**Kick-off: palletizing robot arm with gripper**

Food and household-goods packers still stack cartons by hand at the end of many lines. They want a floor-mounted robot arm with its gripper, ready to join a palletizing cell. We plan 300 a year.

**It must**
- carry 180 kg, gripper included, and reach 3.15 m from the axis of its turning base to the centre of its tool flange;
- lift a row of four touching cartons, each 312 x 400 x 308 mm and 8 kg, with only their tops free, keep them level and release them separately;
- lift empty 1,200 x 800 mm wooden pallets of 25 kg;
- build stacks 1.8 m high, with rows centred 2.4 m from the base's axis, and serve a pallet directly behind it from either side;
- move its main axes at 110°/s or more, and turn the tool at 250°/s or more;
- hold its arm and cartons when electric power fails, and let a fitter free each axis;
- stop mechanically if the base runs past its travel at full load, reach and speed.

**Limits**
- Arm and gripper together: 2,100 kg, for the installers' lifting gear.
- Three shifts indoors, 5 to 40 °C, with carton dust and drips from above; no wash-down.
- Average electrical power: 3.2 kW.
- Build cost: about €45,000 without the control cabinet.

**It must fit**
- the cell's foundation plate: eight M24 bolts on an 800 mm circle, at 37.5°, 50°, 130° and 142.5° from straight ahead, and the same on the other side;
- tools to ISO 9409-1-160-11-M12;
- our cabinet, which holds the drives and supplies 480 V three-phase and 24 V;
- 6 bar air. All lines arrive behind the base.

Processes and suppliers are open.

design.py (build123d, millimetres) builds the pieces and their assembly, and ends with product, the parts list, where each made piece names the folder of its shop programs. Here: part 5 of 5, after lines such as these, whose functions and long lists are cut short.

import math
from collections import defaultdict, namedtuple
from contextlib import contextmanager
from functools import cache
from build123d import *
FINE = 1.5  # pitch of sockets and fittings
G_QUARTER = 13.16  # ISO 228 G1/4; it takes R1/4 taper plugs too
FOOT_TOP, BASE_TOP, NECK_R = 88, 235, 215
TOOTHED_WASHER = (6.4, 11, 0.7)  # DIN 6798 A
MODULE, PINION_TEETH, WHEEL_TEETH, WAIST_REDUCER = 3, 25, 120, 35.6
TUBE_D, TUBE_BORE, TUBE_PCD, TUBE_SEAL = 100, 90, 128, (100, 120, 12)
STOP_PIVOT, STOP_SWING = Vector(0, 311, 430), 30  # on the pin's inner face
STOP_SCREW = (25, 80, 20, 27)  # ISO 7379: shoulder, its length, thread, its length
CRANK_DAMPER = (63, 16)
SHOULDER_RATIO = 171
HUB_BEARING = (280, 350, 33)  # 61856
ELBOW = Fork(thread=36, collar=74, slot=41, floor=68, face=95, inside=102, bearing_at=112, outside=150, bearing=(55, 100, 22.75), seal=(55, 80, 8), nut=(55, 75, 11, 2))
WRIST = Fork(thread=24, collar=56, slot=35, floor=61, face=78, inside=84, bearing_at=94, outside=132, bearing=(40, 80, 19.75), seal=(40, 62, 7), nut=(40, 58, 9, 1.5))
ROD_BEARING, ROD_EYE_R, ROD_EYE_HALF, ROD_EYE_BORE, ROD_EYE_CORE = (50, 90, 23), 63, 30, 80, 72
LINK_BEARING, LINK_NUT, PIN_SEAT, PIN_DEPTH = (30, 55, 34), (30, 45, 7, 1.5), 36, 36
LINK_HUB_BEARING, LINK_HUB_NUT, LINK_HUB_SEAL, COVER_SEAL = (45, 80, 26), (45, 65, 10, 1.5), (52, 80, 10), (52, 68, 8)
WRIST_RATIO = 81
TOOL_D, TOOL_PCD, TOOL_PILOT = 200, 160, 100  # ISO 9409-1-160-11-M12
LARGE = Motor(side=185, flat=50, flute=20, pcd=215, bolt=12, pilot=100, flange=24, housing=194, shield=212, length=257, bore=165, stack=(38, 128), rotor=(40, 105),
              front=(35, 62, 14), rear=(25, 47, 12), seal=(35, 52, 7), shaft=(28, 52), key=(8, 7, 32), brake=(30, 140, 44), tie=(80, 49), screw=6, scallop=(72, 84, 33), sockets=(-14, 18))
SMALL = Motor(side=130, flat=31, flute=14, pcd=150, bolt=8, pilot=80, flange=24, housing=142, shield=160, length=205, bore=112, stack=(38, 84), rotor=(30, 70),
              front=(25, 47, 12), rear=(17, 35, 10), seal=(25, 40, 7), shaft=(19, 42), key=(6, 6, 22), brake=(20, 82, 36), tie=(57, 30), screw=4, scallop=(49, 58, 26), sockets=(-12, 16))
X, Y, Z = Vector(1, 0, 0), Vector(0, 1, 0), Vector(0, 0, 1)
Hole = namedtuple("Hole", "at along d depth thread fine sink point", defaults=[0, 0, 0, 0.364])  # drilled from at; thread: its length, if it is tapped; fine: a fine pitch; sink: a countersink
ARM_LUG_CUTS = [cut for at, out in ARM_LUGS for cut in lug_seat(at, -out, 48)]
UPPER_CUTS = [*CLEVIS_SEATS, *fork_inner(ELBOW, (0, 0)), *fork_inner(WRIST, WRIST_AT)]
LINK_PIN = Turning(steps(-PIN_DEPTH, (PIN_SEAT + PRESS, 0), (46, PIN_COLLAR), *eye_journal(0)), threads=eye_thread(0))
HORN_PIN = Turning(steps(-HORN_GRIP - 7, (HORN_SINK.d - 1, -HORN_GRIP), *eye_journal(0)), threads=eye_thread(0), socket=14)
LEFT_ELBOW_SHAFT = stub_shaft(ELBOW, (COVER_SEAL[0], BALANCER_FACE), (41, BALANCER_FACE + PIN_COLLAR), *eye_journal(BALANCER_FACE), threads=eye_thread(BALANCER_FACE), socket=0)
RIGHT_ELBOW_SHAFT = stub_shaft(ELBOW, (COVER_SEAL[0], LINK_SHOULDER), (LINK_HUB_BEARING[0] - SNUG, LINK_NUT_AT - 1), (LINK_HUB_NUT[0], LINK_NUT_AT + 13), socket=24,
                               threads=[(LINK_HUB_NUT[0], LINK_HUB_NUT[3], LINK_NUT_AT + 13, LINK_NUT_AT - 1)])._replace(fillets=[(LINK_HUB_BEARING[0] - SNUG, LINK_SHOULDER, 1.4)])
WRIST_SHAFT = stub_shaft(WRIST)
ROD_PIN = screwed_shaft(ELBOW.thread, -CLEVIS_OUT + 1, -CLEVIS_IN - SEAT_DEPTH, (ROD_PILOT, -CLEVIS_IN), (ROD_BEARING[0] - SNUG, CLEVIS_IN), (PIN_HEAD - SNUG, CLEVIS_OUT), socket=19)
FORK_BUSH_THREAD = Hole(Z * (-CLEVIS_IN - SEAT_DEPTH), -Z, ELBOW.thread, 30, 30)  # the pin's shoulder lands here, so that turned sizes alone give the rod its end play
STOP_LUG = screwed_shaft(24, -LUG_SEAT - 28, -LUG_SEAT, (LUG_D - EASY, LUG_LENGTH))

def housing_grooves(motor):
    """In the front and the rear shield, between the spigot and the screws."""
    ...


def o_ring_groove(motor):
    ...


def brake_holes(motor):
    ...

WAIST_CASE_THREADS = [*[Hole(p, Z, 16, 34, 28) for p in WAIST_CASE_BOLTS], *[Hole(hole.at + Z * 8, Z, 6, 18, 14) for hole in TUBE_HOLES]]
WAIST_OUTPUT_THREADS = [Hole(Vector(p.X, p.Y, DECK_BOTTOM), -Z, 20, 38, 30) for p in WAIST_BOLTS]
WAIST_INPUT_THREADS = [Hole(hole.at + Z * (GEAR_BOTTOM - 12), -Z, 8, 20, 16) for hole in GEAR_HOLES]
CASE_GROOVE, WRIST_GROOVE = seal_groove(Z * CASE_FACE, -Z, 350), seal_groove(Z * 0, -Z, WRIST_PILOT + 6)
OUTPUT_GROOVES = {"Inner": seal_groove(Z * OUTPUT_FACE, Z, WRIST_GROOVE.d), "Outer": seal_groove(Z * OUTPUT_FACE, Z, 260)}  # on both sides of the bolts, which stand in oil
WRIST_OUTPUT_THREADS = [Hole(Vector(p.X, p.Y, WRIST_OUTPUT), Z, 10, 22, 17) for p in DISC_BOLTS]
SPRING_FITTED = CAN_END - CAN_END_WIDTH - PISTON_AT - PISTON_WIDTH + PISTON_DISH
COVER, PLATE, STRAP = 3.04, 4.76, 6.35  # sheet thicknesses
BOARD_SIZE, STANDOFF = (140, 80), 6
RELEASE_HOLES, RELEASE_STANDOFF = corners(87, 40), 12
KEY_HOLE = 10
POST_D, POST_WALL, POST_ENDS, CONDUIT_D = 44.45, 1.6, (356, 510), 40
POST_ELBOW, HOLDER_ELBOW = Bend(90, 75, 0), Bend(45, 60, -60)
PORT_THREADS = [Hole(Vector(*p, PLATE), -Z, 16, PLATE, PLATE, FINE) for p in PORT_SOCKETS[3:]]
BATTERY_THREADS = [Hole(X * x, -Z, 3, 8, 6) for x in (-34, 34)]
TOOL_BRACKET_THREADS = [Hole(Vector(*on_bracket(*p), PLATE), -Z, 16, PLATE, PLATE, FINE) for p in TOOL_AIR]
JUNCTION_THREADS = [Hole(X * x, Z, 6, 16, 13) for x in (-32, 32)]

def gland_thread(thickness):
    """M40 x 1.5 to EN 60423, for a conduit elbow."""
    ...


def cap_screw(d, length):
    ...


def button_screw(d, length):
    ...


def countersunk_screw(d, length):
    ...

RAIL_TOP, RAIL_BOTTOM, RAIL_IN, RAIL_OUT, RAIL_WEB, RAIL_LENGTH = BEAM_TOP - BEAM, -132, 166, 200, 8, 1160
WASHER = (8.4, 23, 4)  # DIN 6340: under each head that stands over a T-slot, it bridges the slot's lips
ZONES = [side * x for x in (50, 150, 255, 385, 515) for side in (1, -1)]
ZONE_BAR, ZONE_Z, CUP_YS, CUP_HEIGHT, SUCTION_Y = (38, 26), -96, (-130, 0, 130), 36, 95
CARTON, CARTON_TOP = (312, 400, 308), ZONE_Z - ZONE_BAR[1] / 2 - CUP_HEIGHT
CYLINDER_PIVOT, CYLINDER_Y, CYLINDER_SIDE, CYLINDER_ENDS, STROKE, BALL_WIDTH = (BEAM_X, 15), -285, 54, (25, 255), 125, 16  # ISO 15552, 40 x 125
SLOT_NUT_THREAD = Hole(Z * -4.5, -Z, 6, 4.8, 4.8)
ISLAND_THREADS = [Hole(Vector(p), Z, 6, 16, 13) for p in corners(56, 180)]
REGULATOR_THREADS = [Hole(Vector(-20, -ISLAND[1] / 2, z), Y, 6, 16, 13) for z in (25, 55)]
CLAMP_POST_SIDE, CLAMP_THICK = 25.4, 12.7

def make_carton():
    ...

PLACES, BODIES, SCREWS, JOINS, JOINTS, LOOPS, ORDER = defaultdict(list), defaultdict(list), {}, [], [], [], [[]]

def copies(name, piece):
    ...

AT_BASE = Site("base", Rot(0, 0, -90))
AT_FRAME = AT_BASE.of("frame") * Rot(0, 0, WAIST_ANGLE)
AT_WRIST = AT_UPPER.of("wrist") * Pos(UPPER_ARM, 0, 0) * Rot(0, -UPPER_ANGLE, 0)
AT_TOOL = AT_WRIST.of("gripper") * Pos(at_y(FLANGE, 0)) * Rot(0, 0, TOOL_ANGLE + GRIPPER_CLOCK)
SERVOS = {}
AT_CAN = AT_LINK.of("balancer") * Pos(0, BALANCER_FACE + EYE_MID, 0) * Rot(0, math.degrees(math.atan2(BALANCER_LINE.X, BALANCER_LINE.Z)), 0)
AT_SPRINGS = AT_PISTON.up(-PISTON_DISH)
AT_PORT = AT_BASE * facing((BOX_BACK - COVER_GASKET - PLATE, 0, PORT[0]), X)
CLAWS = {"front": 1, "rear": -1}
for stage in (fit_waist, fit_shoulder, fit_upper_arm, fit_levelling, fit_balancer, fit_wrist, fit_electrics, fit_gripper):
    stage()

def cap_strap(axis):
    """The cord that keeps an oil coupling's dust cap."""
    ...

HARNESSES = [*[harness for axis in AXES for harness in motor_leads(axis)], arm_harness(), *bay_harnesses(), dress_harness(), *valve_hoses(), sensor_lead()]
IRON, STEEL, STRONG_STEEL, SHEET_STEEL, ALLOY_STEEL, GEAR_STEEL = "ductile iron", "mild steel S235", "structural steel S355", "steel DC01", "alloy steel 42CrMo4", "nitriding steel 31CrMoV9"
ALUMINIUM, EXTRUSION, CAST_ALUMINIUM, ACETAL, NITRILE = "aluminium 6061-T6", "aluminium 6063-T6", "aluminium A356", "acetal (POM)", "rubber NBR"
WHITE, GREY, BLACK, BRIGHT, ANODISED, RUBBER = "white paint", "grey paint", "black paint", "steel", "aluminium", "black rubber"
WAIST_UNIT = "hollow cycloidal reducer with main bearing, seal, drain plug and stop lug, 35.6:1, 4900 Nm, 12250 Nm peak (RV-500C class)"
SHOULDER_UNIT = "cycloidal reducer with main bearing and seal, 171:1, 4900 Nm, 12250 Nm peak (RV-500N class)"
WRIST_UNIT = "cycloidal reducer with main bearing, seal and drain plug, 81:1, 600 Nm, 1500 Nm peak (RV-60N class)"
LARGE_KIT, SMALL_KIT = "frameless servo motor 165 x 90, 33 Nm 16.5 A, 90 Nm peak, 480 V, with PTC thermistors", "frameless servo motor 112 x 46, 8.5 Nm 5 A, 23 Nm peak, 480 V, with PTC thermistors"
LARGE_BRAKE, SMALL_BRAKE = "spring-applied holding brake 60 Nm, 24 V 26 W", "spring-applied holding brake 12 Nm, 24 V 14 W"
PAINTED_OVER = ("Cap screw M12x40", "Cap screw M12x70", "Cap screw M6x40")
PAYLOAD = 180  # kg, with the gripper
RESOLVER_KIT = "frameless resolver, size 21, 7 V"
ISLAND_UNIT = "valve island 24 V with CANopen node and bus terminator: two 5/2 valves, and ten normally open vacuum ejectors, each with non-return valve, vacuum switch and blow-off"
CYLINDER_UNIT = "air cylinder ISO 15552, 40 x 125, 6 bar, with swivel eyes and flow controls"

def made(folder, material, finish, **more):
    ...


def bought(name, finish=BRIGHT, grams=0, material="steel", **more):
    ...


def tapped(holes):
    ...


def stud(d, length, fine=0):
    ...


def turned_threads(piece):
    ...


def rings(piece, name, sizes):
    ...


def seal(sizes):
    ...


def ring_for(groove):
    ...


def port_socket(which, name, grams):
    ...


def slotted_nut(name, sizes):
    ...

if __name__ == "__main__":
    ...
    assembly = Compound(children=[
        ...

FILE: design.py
        *copies("Carton", make_carton()),  # Carton
        *copies("Button screw M3x6", button_screw(3, 6)),  # Button screw M3x6
        *copies("Button screw M8x16", button_screw(8, 16)),  # Button screw M8x16
        *copies("Button screw M8x65", button_screw(8, 65)),  # Button screw M8x65
        *copies("Button screw M10x25", button_screw(10, 25)),  # Button screw M10x25
        *copies("Cap screw M3x8", cap_screw(3, 8)),  # Cap screw M3x8
        *copies("Cap screw M3x16", cap_screw(3, 16)),  # Cap screw M3x16
        *copies("Cap screw M4x8", cap_screw(4, 8)),  # Cap screw M4x8
        *copies("Cap screw M4x25", cap_screw(4, 25)),  # Cap screw M4x25
        *copies("Cap screw M4x30", cap_screw(4, 30)),  # Cap screw M4x30
        *copies("Cap screw M4x40", cap_screw(4, 40)),  # Cap screw M4x40
        *copies("Cap screw M6x10", cap_screw(6, 10)),  # Cap screw M6x10
        *copies("Cap screw M6x12", cap_screw(6, 12)),  # Cap screw M6x12
        *copies("Cap screw M6x16", cap_screw(6, 16)),  # Cap screw M6x16
        *copies("Cap screw M6x20", cap_screw(6, 20)),  # Cap screw M6x20
        *copies("Cap screw M6x25", cap_screw(6, 25)),  # Cap screw M6x25
        *copies("Cap screw M6x30", cap_screw(6, 30)),  # Cap screw M6x30
        *copies("Cap screw M6x40", cap_screw(6, 40)),  # Cap screw M6x40
        *copies("Cap screw M8x25", cap_screw(8, 25)),  # Cap screw M8x25
        *copies("Cap screw M8x30", cap_screw(8, 30)),  # Cap screw M8x30
        *copies("Cap screw M8x35", cap_screw(8, 35)),  # Cap screw M8x35
        *copies("Cap screw M8x40", cap_screw(8, 40)),  # Cap screw M8x40
        *copies("Cap screw M8x55", cap_screw(8, 55)),  # Cap screw M8x55
        *copies("Cap screw M8x60", cap_screw(8, 60)),  # Cap screw M8x60
        *copies("Cap screw M8x85", cap_screw(8, 85)),  # Cap screw M8x85
        *copies("Cap screw M10x30", cap_screw(10, 30)),  # Cap screw M10x30
        *copies("Cap screw M12x35", cap_screw(12, 35)),  # Cap screw M12x35
        *copies("Cap screw M12x40", cap_screw(12, 40)),  # Cap screw M12x40
        *copies("Cap screw M12x70", cap_screw(12, 70)),  # Cap screw M12x70
        *copies("Cap screw M16x55", cap_screw(16, 55)),  # Cap screw M16x55
        *copies("Cap screw M16x140", cap_screw(16, 140)),  # Cap screw M16x140
        *copies("Cap screw M20x45", cap_screw(20, 45)),  # Cap screw M20x45
        *copies("Cap screw M20x80", cap_screw(20, 80)),  # Cap screw M20x80
        *copies("Countersunk screw M8x20", countersunk_screw(8, 20)),  # Countersunk screw M8x20
        *copies("Countersunk screw M12x40", countersunk_screw(12, 40)),  # Countersunk screw M12x40
    ])

    product = {
        "name": "Palletizing robot with vacuum gripper",
        "yearly": 300,
        "pieces": {
            "Base": made("base", IRON, WHITE),
            "Frame": made("frame", IRON, WHITE),
            "Lower arm": made("lower_arm", IRON, WHITE, threads=tapped(ARM_LUG_CUTS)),
            "Crank": made("crank", IRON, WHITE),
            "Upper arm": made("upper_arm", IRON, WHITE, threads=tapped(UPPER_CUTS)),
            "Link": made("link", IRON, WHITE),
            "Lower rod": made("lower_rod", IRON, WHITE),
            "Upper rod": made("upper_rod", IRON, WHITE),
            "Drive rod": made("drive_rod", IRON, WHITE),
            "Wrist housing": made("wrist_housing", CAST_ALUMINIUM, WHITE),
            "Motor flange": made("motor_flange", IRON, WHITE),
            "Balancer eye": made("balancer_eye", IRON, WHITE),
            "Link pin": made("link_pin", ALLOY_STEEL, BRIGHT, threads=turned_threads(LINK_PIN)),
            "Horn pin": made("horn_pin", ALLOY_STEEL, BRIGHT, threads=turned_threads(HORN_PIN)),
            "Horn spacer": made("horn_spacer", ALLOY_STEEL, BRIGHT),
            "Left elbow shaft": made("left_elbow_shaft", ALLOY_STEEL, BRIGHT, threads=turned_threads(LEFT_ELBOW_SHAFT)),
            "Right elbow shaft": made("right_elbow_shaft", ALLOY_STEEL, BRIGHT, threads=turned_threads(RIGHT_ELBOW_SHAFT)),
            "Wrist shaft": made("wrist_shaft", ALLOY_STEEL, BRIGHT, threads=turned_threads(WRIST_SHAFT)),
            "Rod pin": made("rod_pin", ALLOY_STEEL, WHITE, threads=turned_threads(ROD_PIN)),
            "Fork bush": made("fork_bush", ALLOY_STEEL, WHITE, threads=tapped([FORK_BUSH_THREAD])),
            "Stop lug": made("stop_lug", ALLOY_STEEL, WHITE, threads=turned_threads(STOP_LUG)),
            "Centre gear": made("centre_gear", GEAR_STEEL, BRIGHT),
            "Pinion": made("pinion", GEAR_STEEL, BRIGHT),
            "Turning disc": made("turning_disc", ALLOY_STEEL, BRIGHT),
            "Cable tube": made("cable_tube", ALUMINIUM, ANODISED),
            "Thrust washer": made("thrust_washer", ACETAL, "white plastic"),
            "Rod ring": made("rod_ring", STEEL, BRIGHT),
            "Eye cap": made("eye_cap", ALUMINIUM, WHITE),
            "Bearing cap": made("bearing_cap", ALUMINIUM, WHITE),
            "Elbow cover": made("elbow_cover", ALUMINIUM, WHITE),
            "Balancer can": made("balancer_can", STEEL, WHITE),
            "Balancer head": made("balancer_head", STEEL, WHITE),
            "Balancer foot": made("balancer_foot", STEEL, WHITE),
            "Piston": made("piston", STEEL, BRIGHT),
            "Spring guide": made("spring_guide", STEEL, BRIGHT),
            "Balancer rod": made("balancer_rod", ALLOY_STEEL, "chrome"),
            "Outer spring": made("outer_spring", "spring steel", BRIGHT),
            "Inner spring": made("inner_spring", "spring steel", BRIGHT),
            "Large front shield": made("large_front_shield", ALUMINIUM, WHITE),
            "Large motor housing": made("large_motor_housing", EXTRUSION, WHITE),
            "Large rear shield": made("large_rear_shield", ALUMINIUM, WHITE),
            "Large motor cover": made("large_motor_cover", CAST_ALUMINIUM, WHITE),
            "Large cover gasket": made("large_cover_gasket", NITRILE, RUBBER),
            "Large motor shaft": made("large_motor_shaft", ALLOY_STEEL, BRIGHT),
            "Small front shield": made("small_front_shield", ALUMINIUM, WHITE),
            "Small motor housing": made("small_motor_housing", EXTRUSION, WHITE),
            "Small rear shield": made("small_rear_shield", ALUMINIUM, WHITE),
            "Small motor cover": made("small_motor_cover", CAST_ALUMINIUM, WHITE),
            "Small cover gasket": made("small_cover_gasket", NITRILE, RUBBER),
            "Small motor shaft": made("small_motor_shaft", ALLOY_STEEL, BRIGHT),
            "Bottom cover": made("bottom_cover", SHEET_STEEL, WHITE),
            "Hatch cover": made("hatch_cover", SHEET_STEEL, WHITE),
            "Bay cover": made("bay_cover", SHEET_STEEL, WHITE),
            "Button guard": made("button_guard", ALUMINIUM, WHITE),
            "Connector plate": made("connector_plate", STEEL, WHITE, threads=tapped(PORT_THREADS)),
            "Connector gasket": made("connector_gasket", NITRILE, RUBBER),
            "Bay gasket": made("bay_gasket", NITRILE, RUBBER),
            "Waist bracket": made("waist_bracket", STEEL, WHITE),
            "Stop pin": made("stop_pin", STRONG_STEEL, WHITE),
            "Measurement board": made("measurement_board", "FR4", "green plastic"),
            "Brake release board": made("brake_release_board", "FR4", "green plastic"),
            "Post strap": made("post_strap", STRONG_STEEL, GREY),
            "Hose post": made("hose_post", STEEL, GREY),
            "Post collar": made("post_collar", STEEL, GREY, threads=tapped([gland_thread(PLATE)])),
            "Tool bracket": made("tool_bracket", STEEL, GREY, threads=tapped(TOOL_BRACKET_THREADS)),
            "Adapter plate": made("adapter_plate", ALUMINIUM, ANODISED),
            "Valve plate": made("valve_plate", ALUMINIUM, ANODISED),
            "Spacer block": made("spacer_block", ALUMINIUM, ANODISED),
            "Side plate": made("side_plate", ALUMINIUM, ANODISED),
            "Cylinder bracket": made("cylinder_bracket", ALUMINIUM, ANODISED),
            "Cross beam": made("cross_beam", EXTRUSION, ANODISED),
            "Rail": made("rail", EXTRUSION, ANODISED),
            "Zone bar": made("zone_bar", EXTRUSION, ANODISED),
            "End beam": made("end_beam", EXTRUSION, BLACK),
            "Clamp post": made("clamp_post", ALUMINIUM, BLACK),
            "Conduit holder": made("conduit_holder", ALUMINIUM, GREY, threads=tapped([gland_thread(CLAMP_THICK)])),
            "Claw lever": made("claw_lever", STRONG_STEEL, "zinc steel"),
            "Claw shaft": made("claw_shaft", STRONG_STEEL, BLACK),
            "Claw": made("claw", STEEL, BLACK),
            "Lever washer": made("lever_washer", "stainless steel 304", "stainless steel"),
            "Lever sleeve": made("lever_sleeve", ALUMINIUM, ANODISED),
            "Waist reducer case": bought(WAIST_UNIT, WHITE, 88000, threads=tapped(WAIST_CASE_THREADS)),
            "Waist reducer output": bought(WAIST_UNIT, WHITE, 97000, threads=tapped(WAIST_OUTPUT_THREADS)),
            "Waist reducer input": bought(WAIST_UNIT, BRIGHT, 5000, threads=tapped(WAIST_INPUT_THREADS)),
            "Shoulder reducer case": bought(SHOULDER_UNIT, WHITE, 26000),
            "Shoulder reducer output": bought(SHOULDER_UNIT, BRIGHT, 40000),
            "Shoulder reducer input": bought(SHOULDER_UNIT, BRIGHT, 900),
            "Wrist reducer case": bought(WRIST_UNIT, WHITE, 4500),
            "Wrist reducer output": bought(WRIST_UNIT, BRIGHT, 5500, threads=tapped(WRIST_OUTPUT_THREADS)),
            "Wrist reducer input": bought(WRIST_UNIT, BRIGHT, 300),
            "Large stator": bought(LARGE_KIT, "copper", 9000),
            "Large rotor": bought(LARGE_KIT, BRIGHT, 5000),
            "Large brake": bought(LARGE_BRAKE, "blackened steel", 3950, threads=tapped(brake_holes(LARGE))),
            "Large brake disc": bought(LARGE_BRAKE, BRIGHT, 300),
            "Large brake hub": bought("hexagon brake hub, 44 across flats, bore 30"),
            "Large key": bought("parallel key DIN 6885 A %g x %g x %g" % LARGE.key),
            "Large O-ring": ring_for(o_ring_groove(LARGE)),
            "Large housing O-ring": ring_for(housing_grooves(LARGE)[0]),
            "Large shaft seal": seal(LARGE.seal),
            "Small stator": bought(SMALL_KIT, "copper", 2300),
            "Small rotor": bought(SMALL_KIT, BRIGHT, 1050),
            "Small brake": bought(SMALL_BRAKE, "blackened steel", 1100, threads=tapped(brake_holes(SMALL))),
            "Small brake disc": bought(SMALL_BRAKE, BRIGHT, 60),
            "Small brake hub": bought("hexagon brake hub, 34 across flats, bore 20"),
            "Small key": bought("parallel key DIN 6885 A %g x %g x %g" % SMALL.key),
            "Small O-ring": ring_for(o_ring_groove(SMALL)),
            "Small housing O-ring": ring_for(housing_grooves(SMALL)[0]),
            "Small shaft seal": seal(SMALL.seal),
            **rings("Large front bearing", "ball bearing 6007-2RS C3", LARGE.front),
            **rings("Large rear bearing", "ball bearing 6005-2Z C3", LARGE.rear),
            **rings("Small front bearing", "ball bearing 6005-2RS C3", SMALL.front),
            **rings("Small rear bearing", "ball bearing 6003-2Z C3", SMALL.rear),

            **rings("Hub bearing", "sealed ball bearing 61856-2RS C3, greased for life", HUB_BEARING),
            **rings("Rod bearing", "spherical roller bearing 22210", ROD_BEARING),
            **rings("Link bearing", "sealed double-row roller bearing NNF 5006", LINK_BEARING),
            **rings("Elbow bearing", "taper roller bearing 30211", ELBOW.bearing),
            **rings("Pivot bearing", "taper roller bearing 30208", WRIST.bearing),
            **rings("Link hub bearing", "taper roller bearing 33109", LINK_HUB_BEARING),
            "Resolver stator": bought(RESOLVER_KIT, BRIGHT, 170),
            "Resolver rotor": bought(RESOLVER_KIT, BRIGHT, 70),
            "Elbow seal": seal(ELBOW.seal),
            "Pivot seal": seal(WRIST.seal),
            "Cover seal": seal(COVER_SEAL),
            "Link hub seal": seal(LINK_HUB_SEAL),
            "Tube seal": seal(TUBE_SEAL),
            "Elbow nut": slotted_nut("KM11", ELBOW.nut),
            "Pivot nut": slotted_nut("KM8", WRIST.nut),
            "Link nut": slotted_nut("KM6", LINK_NUT),
            "Link hub nut": slotted_nut("KM9", LINK_HUB_NUT),
            "Guide band": bought("piston guide tape 9.5 x 1.5, bronze-filled PTFE, cut from the roll", "brown plastic", material="PTFE", flexible=True),
            "Guide bush": bought("sintered bronze bush 38 E7 x 44 x 38", "bronze", material="bronze"),
            "Breather": bought("breather filter M10, sintered bronze, 40 micron", "bronze", material="bronze", threads=stud(10, 8)),
            "Claw bush": bought("flanged plain bush 20 x 23 x 11.5", "bronze", material="bronze"),
            "Rear damper": bought("rubber buffer 50 x 50, stud M10", RUBBER, 160, "rubber", threads=stud(10, 16)),
            "Crank damper": bought("polyurethane buffer %g x %g, 90 Shore A, stud M10" % CRANK_DAMPER, RUBBER, 110, "rubber", threads=stud(10, 16)),
            "Lug sleeve": bought("polyurethane buffer sleeve 39 x 60 x 30", RUBBER, 60, "rubber"),
            "Stop screw": bought("shoulder screw 25 x 80, M20, ISO 7379, 12.9", WHITE, threads=stud(*STOP_SCREW[2:])),
            "Case O-ring": ring_for(CASE_GROOVE),
            "Inner reducer O-ring": ring_for(OUTPUT_GROOVES["Inner"]),
            "Outer reducer O-ring": ring_for(OUTPUT_GROOVES["Outer"]),
            "Deck seal": bought("O-ring 420 x 2.5", RUBBER, material=NITRILE),
            "Hatch seal": bought("O-ring 450 x 2.5", RUBBER, material=NITRILE),
            "Cable entry": bought("cable entry frame with gasket", "light grey plastic", 160, "PA6"),
            "Entry grommet": bought("slit grommet for five 8 mm cables", RUBBER, 25, "rubber"),
            "Key cap": bought(f"silicone key cap with conical web and sealing collar, 2 N, for a {KEY_HOLE} mm hole", RUBBER, material="silicone"),
            "Floor bolt": bought("foundation bolt M24 8.8 with washer", "blackened steel", threads=stud(24, FOOT_TOP - 2), hosted=True),
            "Oil plug": bought("taper screw plug DIN 906 R1/4", WHITE, threads=stud(G_QUARTER, 10)),
            "Core plug": bought("closing plug M24", "blackened steel", 150, threads=stud(24, 12)),
            "Oil coupling": bought("oil drain quick coupling R1/4 with dust cap", "#1b2540 plastic", 150, threads=stud(G_QUARTER, 12)),
            "M23 socket": bought("M23 power socket, 5 + PE, 630 V, IP67, with 28 mm flange and flange seal", "nickel", 70, "brass"),
            "M12 socket": bought("M12 socket, 12 contacts, IP67, with 20 mm flange and flange seal", "nickel", 25, "brass"),
            **port_socket("Power", "M40 motor power socket, 17 crimp contacts 30 A 630 V, the five earth contacts leading", 240),
            **port_socket("Signal", "M23 signal socket, 12 crimp contacts", 70),
            **port_socket("Bus", "M12 socket, A-coded, 5 crimp contacts", 25),
            "Tool connector": bought("heavy-duty connector, size 6 B, housing and hood", "dark grey paint", 320, "aluminium", threads=tapped(JUNCTION_THREADS)),
            "Bulkhead fitting": bought("push-in bulkhead swivel elbow M16, for 12 mm tube outside and 10 mm inside", "nickel", 60, "brass", threads=stud(16, 18, FINE)),
            "Battery": bought("lithium battery pack 10.8 V 2.6 Ah in a case, with fuse and lead", "black plastic", 85, "ABS", threads=tapped(BATTERY_THREADS)),
            "Post elbow": bought(f"swivel conduit elbow {POST_ELBOW.angle} degrees, M40", "black plastic", 90, "PA6", threads=stud(CONDUIT_D, 12, FINE)),
            "Holder elbow": bought(f"swivel conduit elbow {HOLDER_ELBOW.angle} degrees, M40, with strain relief", "black plastic", 60, "PA6", threads=stud(CONDUIT_D, 12, FINE)),
            "Tie mount": bought("cable tie saddle for an M6 screw", "black plastic", 5, "PA6"),
            "Standoff": bought("hexagon standoff M3 x 6, male-female", "brass", material="brass", threads=stud(3, 6) + tapped([Hole(Z * STANDOFF, -Z, 3, 5, 5)])),
            "Spacer": bought("hexagon standoff M3 x 12, female-female", "brass", material="brass", threads=tapped([Hole(Z * 0, Z, 3, RELEASE_STANDOFF, RELEASE_STANDOFF)])),
            "Suction cup": bought("bellows vacuum cup 50, G1/4 with sealing ring", RUBBER, 35, "rubber NBR", threads=stud(G_QUARTER, -8)),
            "Suction elbow": bought("push-in swivel elbow G1/4 for 10 mm tube, with sealing ring", "black plastic", 25, "PBT", threads=stud(G_QUARTER, 8)),
            "Tube holder": bought("snap-in holder for six 10 mm tubes", "black plastic", 15, "PP"),
            "Valve island": bought(ISLAND_UNIT, "dark grey paint", 3200, "aluminium", threads=tapped(ISLAND_THREADS + REGULATOR_THREADS)),
            "Filter regulator": bought("air filter regulator G1/4, 0.5 to 8 bar, with metal bowl and flange block", ANODISED, 450, "aluminium"),
            "Carton sensor": bought("photoelectric sensor 24 V, with lead and M8 plug", "red plastic", 25, "ABS"),
            "Claw cylinder": bought(CYLINDER_UNIT, ANODISED, 1100, "aluminium"),
            "Claw cylinder rod": bought(CYLINDER_UNIT, "chrome", 480),
            "Swivel ball": bought(CYLINDER_UNIT, BRIGHT, 25),
            "Slot nut": bought("slot nut M6 for an 8 mm T-slot", "zinc steel", threads=tapped([SLOT_NUT_THREAD])),
            "Beam cap": bought("end cap for 40 x 40 profile, with barbed stem", "black plastic", 6, "PA6"),
            "Pinion washer": bought("shaft end washer 8.4 x 40 x 3"),
            "Frame dowel": {"bought": "ISO2338 12x30"},
            "Tool dowel": {"bought": "ISO2338 12x24"},
            "Beam dowel": {"bought": "ISO2338 10x40"},
            "Slot washer": bought("hardened washer DIN 6340, %g x %g x %g" % WASHER, "blackened steel"),
            "Toothed washer": bought("toothed lock washer DIN 6798 A, %g x %g x %g" % TOOTHED_WASHER, "zinc steel"),
            "Stud": {"bought": "ROD M20x60"},
            "Nut M8": {"bought": "ISO7040 M8"},
            "Nut M12": {"bought": "ISO7040 M12"},
            "Carton": bought("filled carton", "#c8b98a paint", 8000, "card", prop=True),
            **{name: {"bought": size, "finish": WHITE if name in PAINTED_OVER else "zinc steel"} for name, size in SCREWS.items()},
        },
        "bodies": dict(BODIES),
        "joins": JOINS,
        "joints": JOINTS,
        "stops": [{"joint": "stop pin", "at": side * STOP_SWING, "between": ["Stop pin-1", "Frame-1"]} for side in (1, -1)],
        "followers": [{"joint": "stop pin", "between": ["Stop pin-1", "Waist reducer case-1"], "pushed": True}],
        "loops": LOOPS,
        "couples": [
            {"follows": "centre gear", "drive": "axis 1", "ratio": -WAIST_REDUCER, "between": ["Waist reducer input-1", "Waist reducer output-1"], "unit": True},
            {"follows": "rotor 1", "drive": "centre gear", "ratio": -WHEEL_TEETH / PINION_TEETH, "between": ["Pinion-1", "Centre gear-1"]},
            *[{"follows": f"rotor {axis}", "drive": f"axis {axis}", "ratio": ratio, "between": [SERVOS[axis].gear, SERVOS[axis].gear.replace("input", "output")], "unit": True}
              for axis, ratio in ((2, SHOULDER_RATIO), (3, -SHOULDER_RATIO), (6, WRIST_RATIO))],
        ],
        # Rated: motor torque x ratio x 0.85; peak: the reducer's limit. With the full payload, axis 3 holds 3100 Nm at most, and axis 2, with its balancer, 4250 Nm.
        "drives": [
            *[{"joint": f"axis {axis}", "by": [SERVOS[axis].stator, SERVOS[axis].rotor], "rated": rated, "peak": peak, "speed": speed, "brake": True}
              for axis, rated, peak, speed in ((1, 4700, 12250, 130), (2, 4790, 12250, 130), (3, 4790, 12250, 130), (6, 580, 1500, 300))],
            *[{"joint": f"{end} claws", "by": [f"Claw cylinder-{k}", f"Claw cylinder rod-{k}"], "rated": 630, "peak": 750, "speed": 300} for k, end in enumerate(CLAWS, 1)],
        ],
        "tools": [{"on": "Turning disc-1", "at": AT_TOOL.point(), "payload_kg": PAYLOAD}],
        "springs": [{"copy": f"{which} spring-1", "from": [AT_SPRINGS.body, AT_SPRINGS.point()], "to": [AT_CAN.body, AT_SPRINGS.point(Z * SPRING_FITTED)]} for which in ("Outer", "Inner")],
        "cables": [cap_strap(axis) for axis in (2, 3)],
        "harnesses": HARNESSES,
        "order": ORDER[0],
        "show": [
            {"move": {"axis 2": -20, "axis 3": -25}, "seconds": 1},
            {"move": {"axis 1": -185, "axis 6": 90}, "seconds": 2},
            {"move": {"axis 2": 30, "axis 3": 15}, "seconds": 1},
            {"move": {"axis 2": 0, "axis 3": 0}, "seconds": 1},
            {"move": {"axis 1": 0, "axis 6": 0, "front claws": -STROKE, "rear claws": -STROKE}, "seconds": 2},
            {"move": {"front claws": 0, "rear claws": 0}, "seconds": 0.5},
        ],
        "stands": False,
        "mounted": ["Base-1"],
        "part_of": "palletizing cell, whose foundation plate takes the floor bolts",
        "carries": [{"on": ["Turning disc-1"], "newtons": round(9.81 * PAYLOAD)}],
        "spec": {
            "grams": 1650000 + 70000,
            "volts": 480,
            "watts": 3200,
            "mates": [["Turning disc-1", f"PCD {TOOL_PCD}"]],
            "loads": [{"on": "Post collar-1", "newtons": 300, "way": AT_WRIST.way(Y)}, {"on": "Rail-1", "newtons": 400, "way": [0, 0, -1]}],
            "flows": [{"of": "air", "bar": 0.6, "bore": 4, "in": AT_TOOL.point((ZONES[0], 0, CARTON_TOP + 4)), "out": AT_TOOL.point((ZONES[0], SUCTION_Y - 36, RAIL_TOP - 1))}],
        },
    }
